To: Design
Subject: Kick-off, small folding pocket knife

Our gift customers want a folding knife small enough to hang on a key ring, for cutting thread, tape and parcel wrapping. It has to look like a present and work like a tool. We plan 20,000 a year and aim for a works cost of 6 euros, unboxed.

What it has to do:
- Carry at least 25 mm of cutting edge.
- Shut, measure no more than 50 mm long, 18 mm deep and 6 mm thick, everything included, and weigh no more than 15 g.
- Not lock. Several of our markets restrict the carrying of locking blades.
- Stay shut in a pocket and stay open in use. Near either end of its travel the blade should pull itself home.
- Open for people with short fingernails. Two hands are fine. Opening or folding should take no more than 12 N where the fingers hold the blade.
- Take 30 N on the edge in normal use, and one hard push of 100 N at the middle of the edge, without damage.
- Last 10,000 openings.
- Not blunt its edge when it snaps shut.
- Hang from a single 2 mm cord, which must pass freely and stay clear of the edge when the knife is shut.

It lives among keys and coins, in sweat and sometimes rain, and nobody will service it beyond a drop of oil. It must not rust through or shed pieces.

Both sides of the handle should show a pale, pearl-like area framed in yellow metal. The handle should feel smooth, with no joint that catches cloth or a fingertip.

Processes, suppliers and construction are open. Please show me where the cost aim has shaped your choices.

---

The pivot sets nearly everything, so I measure from it: x runs toward the butt, y toward the back, and the open blade points to minus x.

The load that matters is the 100 N push. I place it 22.5 mm from the pivot, just past the middle of the edge, where it makes 2,250 N mm. Something close to the pivot must resist that without locking the blade. The other demands are small forces that have to feel right: a pull home at each end, and at most 12 N at the fingers.

**Holding a blade that may not lock**

A friction folder, with the blade simply pinched between the sides, has the fewest pieces. But it never pulls the blade home, and its grip fades as the faces wear. I choose a slip joint: a spring along the handle's back presses on the blade's tang, and corners on the tang turn that pressure into a pull at each end.

The spring can do three more jobs. Its tail spaces the two sides, its front end is the open stop, and a ramp on its underside is the closed stop. Separate stop pins would add pieces and show in the bolsters. Steel liners of 0.5 mm inside the sides would still fit the 6 mm limit, at 5.84 mm, but they are two more pieces to blank, drill and align. The 6 euro aim rules them out. I end with nine pieces: blade, spring, two scales, two inlays and three pins.

**Getting the blade into the handle**

The handle is 42.8 mm long and the blade's point lies 34.8 mm from the pivot, which gives 28.3 mm of edge. The blade swings 169 degrees. Shut, its point lies about 1.3 mm inside the handle's lower outline, below the cord hole. That hole is 3.1 mm across, and the shut edge passes 1.7 mm from it, so the cord hangs clear at rest.

A nail nick would keep the blade slim, but it needs a nail. A 5.2 mm hole can be pinched from both sides. It needs a hump in the spine, and the handle's front finger hollow leaves the whole hole exposed by about 0.35 mm when shut. The hump makes the shut knife 15.6 mm deep, which the 18 mm limit allows. The web above the hole is 1.3 mm, so the hole is drilled; a punch could burst it.

**The tang and the spring**

The tang ends in a 3.3 mm radius about the pivot. Two rounded cam corners stand 2.7 mm high, one 1.75 mm behind the pivot when open, the other as far ahead of it when shut. The upper flat is relieved, so the spring bears on the corner alone and has a lever at rest.

The spring's pad is made 0.4 mm low. Pivot play and corner rounding leave about 0.33 mm of lift at rest, and about 0.95 mm in mid-swing. I treat the finger as a cantilever from the middle pin, 1.84 mm thick and 2.4 mm deep on average. With the blade open the stiffness is 3 × 200,000 × 2.12 / 23.75³ = 95 N/mm, so the force is about 31 N. The same sum gives 21 N shut and 73 N in mid-swing. The finger tapers, so I carry 33, 21 and 77 N as estimates to be tested.

It deepens from 2.1 mm at the kick to 2.7 mm at its root, to even out the stress. At 20 mm from the pivot it is 2.58 mm deep, and 77 × 20 / 2.04 mm³ gives about 755 MPa. That calls for hardened spring steel, and stainless because of sweat. Hardened 420 serves both blade and spring, each at its own temper.

Open, a step in the blade's spine butts on the spring's end about 4 mm above the pivot. The hard push makes 2,250 / 4 = 560 N there, on about 3 mm² of face, or 190 MPa. The spring passes it to two 2 mm pins. Even if one took it all, its double shear would be 560 / 6.3 = 89 MPa. The 2.4 mm pivot sees about 570 N, or 63 MPa.

Shut, a rounded kick below the tang lands on a 17 degree ramp in the spring, and the edge lies 1.3 mm clear. The stop is as springy as the spring itself, so a hard squeeze can defeat it. That stays open: a rigid one needs another piece.

**Handle sides**

The scales are brass C260, 1.5 mm thick: yellow, easy to blank and easy to polish. Scales of 2.08 mm would fill the 6 mm limit, but add 2 × 380 mm² × 0.58 mm × 0.0085 g/mm³ = 3.7 g, nearly all the spare mass.

Screws would need thread. Even in those thicker scales, a 0.7 mm inlay pocket would leave only about three turns of M2. Peened pins need only countersinks. The two spring pins sit in the 0.8 mm pocket floors with their heads 0.1 mm below the surface, and the inlays hide them. Only the pivot shows, set flush in a solid bolster. The pins are nickel silver, which is ductile enough to peen and doesn't rust.

For the pearl-like area I weighed real shell. It is brittle, varies from piece to piece and is slow to cut. Pearl-grey acrylic sheet gives the look and mills quickly, and the cost aim decides for it. Each inlay is 0.65 mm thick on a 0.05 mm epoxy bed, with a 0.1 mm gap round it and an 0.85 mm brass rim outside that.

**Making it at 20,000 a year**

Blade and spring are blanked from strip. The blade's tang is milled true to its reamed pivot hole. After hardening the faces and the flat grind are ground, and the edge comes last, so that it is handled blunt. The grind is 3.3 degrees a side and leaves 0.5 mm behind a 20 degree bevel. The spring is reamed, hardened, tempered, and ground on its sides, stop, pad and kick seat.

The scales are blanked slightly full, then outline, pocket, chamfer, holes and countersinks are milled in one holding, so the pocket corners are rounded to suit a cutter. The pins are cold-headed. Acrylic sheet is stuck down, faced to thickness, cut out and polished.

The blade is 1.8 mm thick and the spring 1.84. The peened spring pins can therefore clamp the handle solid while the blade keeps 0.04 mm of side play.

**Putting it together**

The back scale takes the pivot pin and the rear spring pin. The blade drops over the pivot, and the spring goes on the rear pin and swings down onto the tang. The front scale follows. The spring is squeezed and the middle pin pushed through. All pins are peened, the pivot with a shim beside the tang. The spring's back and butt are then ground level with the scales and the pivot flush. Inlays are bonded after all the hammering. Then the knife is polished, honed and oiled.

**Check against the brief**

- Edge, 25 mm or more: met, 28.3 mm.
- Shut size, 50 × 18 × 6 mm: met, 42.8 × 15.6 × 4.84 mm.
- Mass, 15 g: met, 11 g.
- No lock: met. Pressure on the spine folds the blade, and the user has to know that.
- Pulls home at both ends: to be tested. The spring's torque at rest is 33 × 1.75 = 58 N mm open and 37 N mm shut. In mid-swing friction alone holds the blade.
- Stays shut in a pocket and open in use: to be tested. Shut, 37 N mm resists only about 1 N at the point, before friction. More preload would help, as far as the 12 N limit allows.
- Short nails: to be tested with users. The hole is fully exposed.
- 12 N at the fingers: to be tested. I estimate 10 N when oiled. It could reach 12 N if the peened pins hold the spring's tail very rigidly, and go over if the joint runs dry. If either shows, the 0.4 mm preload must come down.
- 30 N in use and a 100 N push: to be tested. The stop face's 190 MPa is far below the yield of hardened 420, over 1,000 MPa. The pins' margin isn't shown: their bending and temper have to be worked in. The spring finger carries thrust and bending together, and the spring pins bear on thin brass floors, at about 280 / (2 × 0.7) = 200 MPa if one takes it all. Soft C260 yields below that, so a harder temper must be specified, and both need a proof push.
- 10,000 openings: to be tested, with the spring the piece to watch.
- Snap shut without blunting: to be tested, with 1.3 mm of clearance. The weak spot is a deliberate squeeze. About 37 N on the middle of the spine, or 25 N near the point, should bring the edge onto the spring. A pocket can press that hard, so the knife needs a rigid closed stop, which isn't in the model yet. How far the snap itself flexes the present one has to be worked out.
- 2 mm cord, clear of the edge: met at rest, 3.1 mm hole and 1.7 mm to the edge. The same hard squeeze uses up about all of that gap, so the cord isn't safe until the stop is rigid.
- No rust-through or lost pieces: to be tested. The steels are stainless, but the joint is unsealed and the inlays rely on their glue.
- Pearl-like area in yellow metal: met, on both sides.
- Smooth handle: to be tested. It depends on dressing the spring after assembly, which is bench work on every knife.
- 6 euros: not costed. The pieces and the bench work must be priced before release. It decided the acrylic, the missing liners and the spring that doubles as spacer and stops.

design.py (build123d, millimetres) builds the pieces and their assembly, and ends with product, the parts list, where each made piece names the folder of its shop programs. Its other words: bodies: what moves as one, the first standing still; joins: how the copies of a body hold; joints: a tree, each at 0 in the pose drawn; holds_by: the pair that keeps a setting, or hand, or load; lifted: off the floor for this move; stops: copies that meet at the end of a range; followers: pushed along until they touch; order: each copy with the way it comes from, and how far; show: about six seconds of the product at work; stands: false if it is held, hung or bolted down; set: formed after fitting; flexes: a piece that bends as the hinge; yearly: how many are made in a year; spec: the ratings, loads, sizes and flows of such a product; turn: leaves its place by turning.

FILE: design.py
"""Miniature slip-joint knife with pearl inlays. The plates are drawn in XY about the pivot, blade open."""
from math import radians, sqrt, tan

from build123d import *


# Handle
FRONT_TOP, FRONT, FRONT_LOW = (-2.2, 5.4), (-3.8, 1), (-2.1, -3.6)
SHOULDER, SHOULDER_SLOPE = (28, 4.1), -9.5
HIP, BUTT, BUTT_LOW = (36, 1.6), (38.7, -5), (36, -8)
FRONT_HOLLOW, CUSP, REAR_HOLLOW = (5.5, -2.6), (16.7, -5.1), (25, -4.9)
CORNER_R, CHAMFER = 0.75, 0.65
SCALE_T = 1.5
LANYARD_AT, LANYARD_D = (32.9, -1.1), 3.1

# Inlays, bedded flush in epoxy
RIM, NOSE_AT, NOSE_R = 0.85, (7.6, 1.4), 4.5
INLAY_CORNER_R, INLAY_TAIL_R = 2, 1
INLAY_T, GLUE_BED, GLUE_GAP = 0.65, 0.05, 0.1

# Pins, peened into 90 degree countersinks; peening swells them tight in their reamed holes
PIVOT_HEAD_D = 3.3
PIVOT_D, PIVOT_PLAY = 2.4, 0.1  # the blade runs on it with this play
PIN_D, PIN_SINK_D, PIN_SUNK = 2, 2.8, 0.1
MIDDLE_PIN_AT, REAR_PIN_AT = (25.5, 2), (36.5, -2.8)  # under the inlays

# Blade
BLADE_T = 1.8
EDGE_Y = -3.6
POINT, BELLY, HEEL = (-34.8, -0.8), (-22.5, EDGE_Y), (-6.9, EDGE_Y)
HUMP, HUMP_R, RAMP = (-9.4, 8.5), 4.5, (-7, 6.9)
KICK, KICK_ROOT, KICK_R = (-5.3, -5.1), (-4.4, -4.1), 0.7  # the closed stop
THUMB_AT, THUMB_D = (-10.3, 4), 5.2
EDGE_W, EDGE_ANGLE = 0.7, 20
GRIND_ANGLE, PLUNGE_ANGLE = 3.3, 40  # a flat grind over the full height
SWING = 169
STEP_X, STEP_TOP, STEP_R, STEP_TOP_R = -2.4, 5.1, 0.8, 0.3  # the open stop
TANG_R, TANG_FLAT, CAM_R = 3.3, 2.7, 0.5  # the cam corners bear 1.8 off the pivot
TANG_RELIEF, TANG_HOLLOW = 0.4, (-1, -2.7)  # the spring bears on the cam corners only

# Backspring, drawn relaxed: PRELOAD takes up the pivot's play, and the rest lifts the finger level with the handle's back.
# It presses with about 33 N open, 21 N shut and 77 N in mid-swing; a pinch of 10 N at its hole swings the blade.
# Shut, the edge lies 1.3 clear of it, and the kick keeps it clear up to about 37 N on the middle of the spine.
SPRING_T = BLADE_T + 0.04  # spaces the scales; a shim keeps this play while the pivot is peened
PRELOAD, STOP_GAP, TIP_CHAMFER = 0.4, 0.02, 0.3
SPRING_TIP = (STEP_X + STOP_GAP, FRONT_TOP[1] - PRELOAD)
PAD_END, KICK_SEAT = (2.2, TANG_FLAT - PRELOAD), (6.1, 3.5)  # the kick lands near the top of this ramp
FINGER_MID, FINGER_ROOT, FINGER_R = (14, 3.3), (21.5, 2.3), 6  # it deepens toward its root, for an even stress
SWELL, SWELL_R = (25.3, -0.1), 2  # round the middle pin
WELL = [(29, 1.2), (34.7, 0.3), (34.7, -3.4), (35.5, -4.8)]  # arches over the lanyard hole, well clear of the edge
WELL_R, END_R = 1, 0.5

GRIND_Z = EDGE_W * (tan(radians(EDGE_ANGLE)) - tan(radians(GRIND_ANGLE)))
TANG_HOLE_D = PIVOT_D + PIVOT_PLAY
HANDLE_T = SPRING_T + 2 * SCALE_T
POCKET_DEPTH = INLAY_T + GLUE_BED
FLOOR_T = SCALE_T - POCKET_DEPTH


def corner(builder, point):
    return builder.vertices().sort_by_distance((*point, 0))[0]


def draw_back(front):
    """The arched back and the butt, shared by scales and spring."""
    way = Vector(1, 0).rotate(Axis.Z, SHOULDER_SLOPE)
    TangentArc(SHOULDER, front, tangent=-way)
    hip = TangentArc(SHOULDER, HIP, tangent=way)
    butt = TangentArc(HIP, BUTT, tangent=hip % 1)
    TangentArc(BUTT, BUTT_LOW, tangent=butt % 1)


def handle_outline(corner_r=CORNER_R):
    with BuildSketch() as outline:
        with BuildLine():
            draw_back(FRONT_TOP)
            ThreePointArc(BUTT_LOW, REAR_HOLLOW, CUSP)
            ThreePointArc(CUSP, FRONT_HOLLOW, FRONT_LOW)
            ThreePointArc(FRONT_LOW, FRONT, FRONT_TOP)
        make_face()
        if corner_r:
            fillet([corner(outline, point) for point in (FRONT_TOP, FRONT_LOW, CUSP, BUTT_LOW)], corner_r)
    return outline.sketch


def pocket_outline(inset=0):
    """Follows the handle at an even rim, and leaves a solid bolster round the pivot."""
    with BuildSketch() as outline:
        add(handle_outline(corner_r=0))
        offset(amount=-RIM - inset, kind=Kind.INTERSECTION)
        with BuildSketch(mode=Mode.INTERSECT):
            with Locations(NOSE_AT):
                Circle(NOSE_R - inset)
                Rectangle(BUTT[0], BUTT[0], align=(Align.MIN, Align.CENTER))
        if inset < INLAY_CORNER_R:
            fillet([*outline.vertices().sort_by(Axis.X)[:2], corner(outline, CUSP)], INLAY_CORNER_R - inset)
        if inset < INLAY_TAIL_R:
            fillet(corner(outline, BUTT_LOW), INLAY_TAIL_R - inset)
    return outline.sketch


def make_front_scale():
    with BuildPart() as plate:
        extrude(handle_outline(), SCALE_T, dir=(0, 0, 1))
        chamfer(plate.edges().group_by(Axis.Z)[-1], CHAMFER)
        extrude(Pos(Z=FLOOR_T) * pocket_outline(), POCKET_DEPTH, dir=(0, 0, 1), mode=Mode.SUBTRACT)
        with Locations((0, 0, SCALE_T)):
            CounterSinkHole(PIVOT_D / 2, PIVOT_HEAD_D / 2, counter_sink_angle=90)
        with Locations((*MIDDLE_PIN_AT, FLOOR_T), (*REAR_PIN_AT, FLOOR_T)):
            CounterSinkHole(PIN_D / 2, PIN_SINK_D / 2, counter_sink_angle=90)
        with Locations(LANYARD_AT):
            Hole(LANYARD_D / 2)
    return plate.part


def make_back_scale():
    return mirror(make_front_scale(), Plane.XY)


def make_inlay():
    with BuildPart() as inlay:
        extrude(pocket_outline(GLUE_GAP), INLAY_T, dir=(0, 0, 1))
        with Locations(LANYARD_AT):
            Hole(LANYARD_D / 2)
    return inlay.part


def cutting_edge():
    with BuildLine() as edge:
        Line(HEEL, BELLY)
        TangentArc(BELLY, POINT, tangent=(-1, 0))
    return edge.line


def blade_outline():
    """Under the spring, one cam corner lies behind the pivot when open, the other ahead of it when shut."""
    cam_x = sqrt(TANG_R**2 - TANG_FLAT**2)
    open_cam = (cam_x, TANG_FLAT)
    shut_cam = tuple(Vector(-cam_x, TANG_FLAT).rotate(Axis.Z, -SWING))[:2]
    step_top, step_root = (STEP_X, STEP_TOP), (STEP_X, TANG_FLAT - TANG_RELIEF)
    edge = cutting_edge()
    with BuildSketch() as outline:
        with BuildLine():
            add(edge)
            Line(POINT, HUMP)
            slope = Line(HUMP, RAMP)
            TangentArc(RAMP, step_top, tangent=slope % 1)
            Polyline(step_top, step_root, open_cam)
            RadiusArc(open_cam, shut_cam, TANG_R)
            ThreePointArc(shut_cam, TANG_HOLLOW, KICK_ROOT)
            Polyline(KICK_ROOT, KICK, HEEL)
        make_face()
        for point, r in ((HUMP, HUMP_R), (step_top, STEP_TOP_R), (step_root, STEP_R), (open_cam, CAM_R), (shut_cam, CAM_R),
                         (KICK, KICK_R), (KICK_ROOT, STEP_R)):
            fillet(corner(outline, point), r)
    return outline.sketch


def bevel_section(width, angle, z, run_out=2):
    """What a bevel takes off one side, drawn at the heel; it passes over the edge at height z."""
    slope = tan(radians(angle))
    with BuildSketch(Plane.YZ.offset(HEEL[0])) as section:
        with Locations((EDGE_Y, z)):
            Polygon((-run_out, -run_out * slope), (width, width * slope), (width, BLADE_T), (-run_out, BLADE_T), align=None)
    return section.sketch


def make_blade():
    """Flat grind, plunge and edge bevel are taken off both sides."""
    edge, flat = cutting_edge(), bevel_section(HUMP[1] - EDGE_Y, GRIND_ANGLE, GRIND_Z)
    with BuildPart() as ground:
        sweep(flat, edge)
        extrude(flat, BLADE_T, dir=Vector(1, 0).rotate(Axis.Y, -PLUNGE_ANGLE))
        sweep(bevel_section(2 * EDGE_W, EDGE_ANGLE, 0), edge)
    with BuildPart() as blade:
        extrude(blade_outline(), BLADE_T / 2, both=True)
        add(ground.part, mode=Mode.SUBTRACT)
        mirror(ground.part, Plane.XY, mode=Mode.SUBTRACT)
        Hole(TANG_HOLE_D / 2)
        with Locations(THUMB_AT):
            Hole(THUMB_D / 2)
    return blade.part


def spring_outline():
    tip_low = (SPRING_TIP[0], PAD_END[1])
    with BuildSketch() as outline:
        with BuildLine():
            draw_back(SPRING_TIP)
            Polyline(SPRING_TIP, tip_low, PAD_END, KICK_SEAT)
            ThreePointArc(KICK_SEAT, FINGER_MID, FINGER_ROOT)
            Polyline(FINGER_ROOT, SWELL, *WELL, BUTT_LOW)
        make_face()
        chamfer(corner(outline, tip_low), TIP_CHAMFER)
        for points, r in (((SPRING_TIP, BUTT_LOW), END_R), ((FINGER_ROOT, WELL[0]), FINGER_R),
                          ((SWELL, WELL[1]), SWELL_R), ((PAD_END, KICK_SEAT, *WELL[2:]), WELL_R)):
            fillet([corner(outline, point) for point in points], r)
    return outline.sketch


def make_backspring():
    with BuildPart() as spring:
        extrude(spring_outline(), SPRING_T / 2, both=True)
        with Locations(MIDDLE_PIN_AT, REAR_PIN_AT):
            Hole(PIN_D / 2)
    return spring.part


def peened_pin(d, head_d, length):
    """A pin as set, with a countersunk head at each end."""
    r, head_r, end = d / 2, head_d / 2, length / 2
    neck = end - (head_r - r)
    with BuildPart() as pin:
        with BuildSketch(Plane.XZ):
            Polygon((0, -end), (head_r, -end), (r, -neck), (r, neck), (head_r, end), (0, end), align=None)
        revolve()
    return pin.part


def make_pivot_pin():
    return peened_pin(PIVOT_D, PIVOT_HEAD_D, HANDLE_T)


def make_spring_pin():
    return peened_pin(PIN_D, PIN_SINK_D - 2 * PIN_SUNK, HANDLE_T - 2 * (POCKET_DEPTH + PIN_SUNK))


POSE = Location((0, 0, -BUTT_LOW[1]), (90, 0, 0))
PIVOT, FULCRUM, ANCHOR = [(POSE * Pos(at)).position for at in ((0, 0), MIDDLE_PIN_AT, REAR_PIN_AT)]
NEAR, FAR = [0, -1, 0], [0, 1, 0]

if __name__ == "__main__":
    inlay, spring_pin = make_inlay(), make_spring_pin()
    assembly = Compound(children=[
        POSE * Pos(Z=-SPRING_T / 2) * make_back_scale(),  # Back scale-1
        POSE * Pos(Z=SPRING_T / 2) * make_front_scale(),  # Front scale-1
        POSE * make_backspring(),  # Backspring-1
        POSE * make_blade(),  # Blade-1
        POSE * make_pivot_pin(),  # Pivot pin-1
        *[POSE * Pos(at) * spring_pin for at in (MIDDLE_PIN_AT, REAR_PIN_AT)],  # Spring pin
        *[POSE * Pos(Z=z) * inlay for z in (HANDLE_T / 2 - INLAY_T, -HANDLE_T / 2)],  # Inlay
    ])

product = {
    "name": "Slip-joint keychain knife with pearl inlays",
    "yearly": 20000,
    "pieces": {
        "Blade": {"folder": "blade", "material": "stainless steel 420", "finish": "stainless steel"},
        "Backspring": {"folder": "backspring", "material": "stainless steel 420", "finish": "stainless steel"},
        "Front scale": {"folder": "front_scale", "material": "brass C260", "finish": "brass"},
        "Back scale": {"folder": "back_scale", "material": "brass C260", "finish": "brass"},
        "Inlay": {"folder": "inlay", "material": "acrylic", "finish": "#aba8ac plastic"},
        "Pivot pin": {"folder": "pivot_pin", "material": "nickel silver", "finish": "nickel silver", "set": True},
        "Spring pin": {"folder": "spring_pin", "material": "nickel silver", "finish": "nickel silver", "set": True},
    },
    "bodies": {"handle": ["Back scale-1"], "blade": ["Blade-1"], "spring": ["Backspring-1"]},
    "joins": [
        *[[pin, plate, "stake"] for pin in ("Pivot pin-1", "Spring pin-1", "Spring pin-2") for plate in ("Front scale-1", "Back scale-1")],
        *[[pin, "Backspring-1", "stake"] for pin in ("Spring pin-1", "Spring pin-2")],  # the shanks are upset tight in its tail
        ["Inlay-1", "Front scale-1", "glue"],
        ["Inlay-2", "Back scale-1", "glue"],
    ],
    "joints": [
        {"name": "fold", "type": "hinge", "on": "handle", "moves": "blade", "at": PIVOT, "axis": NEAR,
         "range": [0, SWING], "holds_by": ["Backspring-1", "Blade-1"], "lifted": True},
        # The spring bends over the middle pin, and its riveted tail stays still
        {"name": "finger", "type": "hinge", "on": "handle", "moves": "spring", "at": FULCRUM, "axis": FAR,
         "range": [0, 2.3], "flexes": "Backspring-1"},
    ],
    "followers": [{"joint": "finger", "between": ["Backspring-1", "Blade-1"], "toward": -1}],
    "stops": [{"joint": "fold", "at": at, "between": ["Blade-1", "Backspring-1"]} for at in (0, SWING)],
    "order": [
        {"put": ["Back scale-1"]},
        {"put": ["Pivot pin-1", "Spring pin-2"], "from": FAR, "travel": 10},
        {"put": ["Blade-1"], "from": NEAR, "travel": 10},
        {"put": ["Backspring-1"], "from": NEAR, "travel": 10, "turn": {"at": ANCHOR, "axis": FAR, "angle": 5}},
        {"put": ["Front scale-1"], "from": NEAR, "travel": 10},
        {"put": ["Spring pin-1"], "from": FAR, "travel": 10},  # the spring is squeezed, and the pin's point draws the holes into line
        # All three pins are peened; then the spring's back and butt are belt-ground level with the scales, and the pivot flush with the bolsters.
        {"put": ["Inlay-1"], "from": NEAR, "travel": 10},
        {"put": ["Inlay-2"], "from": FAR, "travel": 10},
    ],
    "show": [{"move": {"fold": SWING}, "seconds": 3}, {"move": {"fold": 0}, "seconds": 3}],
    "stands": False,
    "spec": {"size": [74, None, None], "grams": 11,
             "loads": [{"on": "Blade-1", "newtons": 100, "way": [0, 0, 1], "at": (POSE * Pos(BELLY)).position}]},  # a hard push on the edge
}
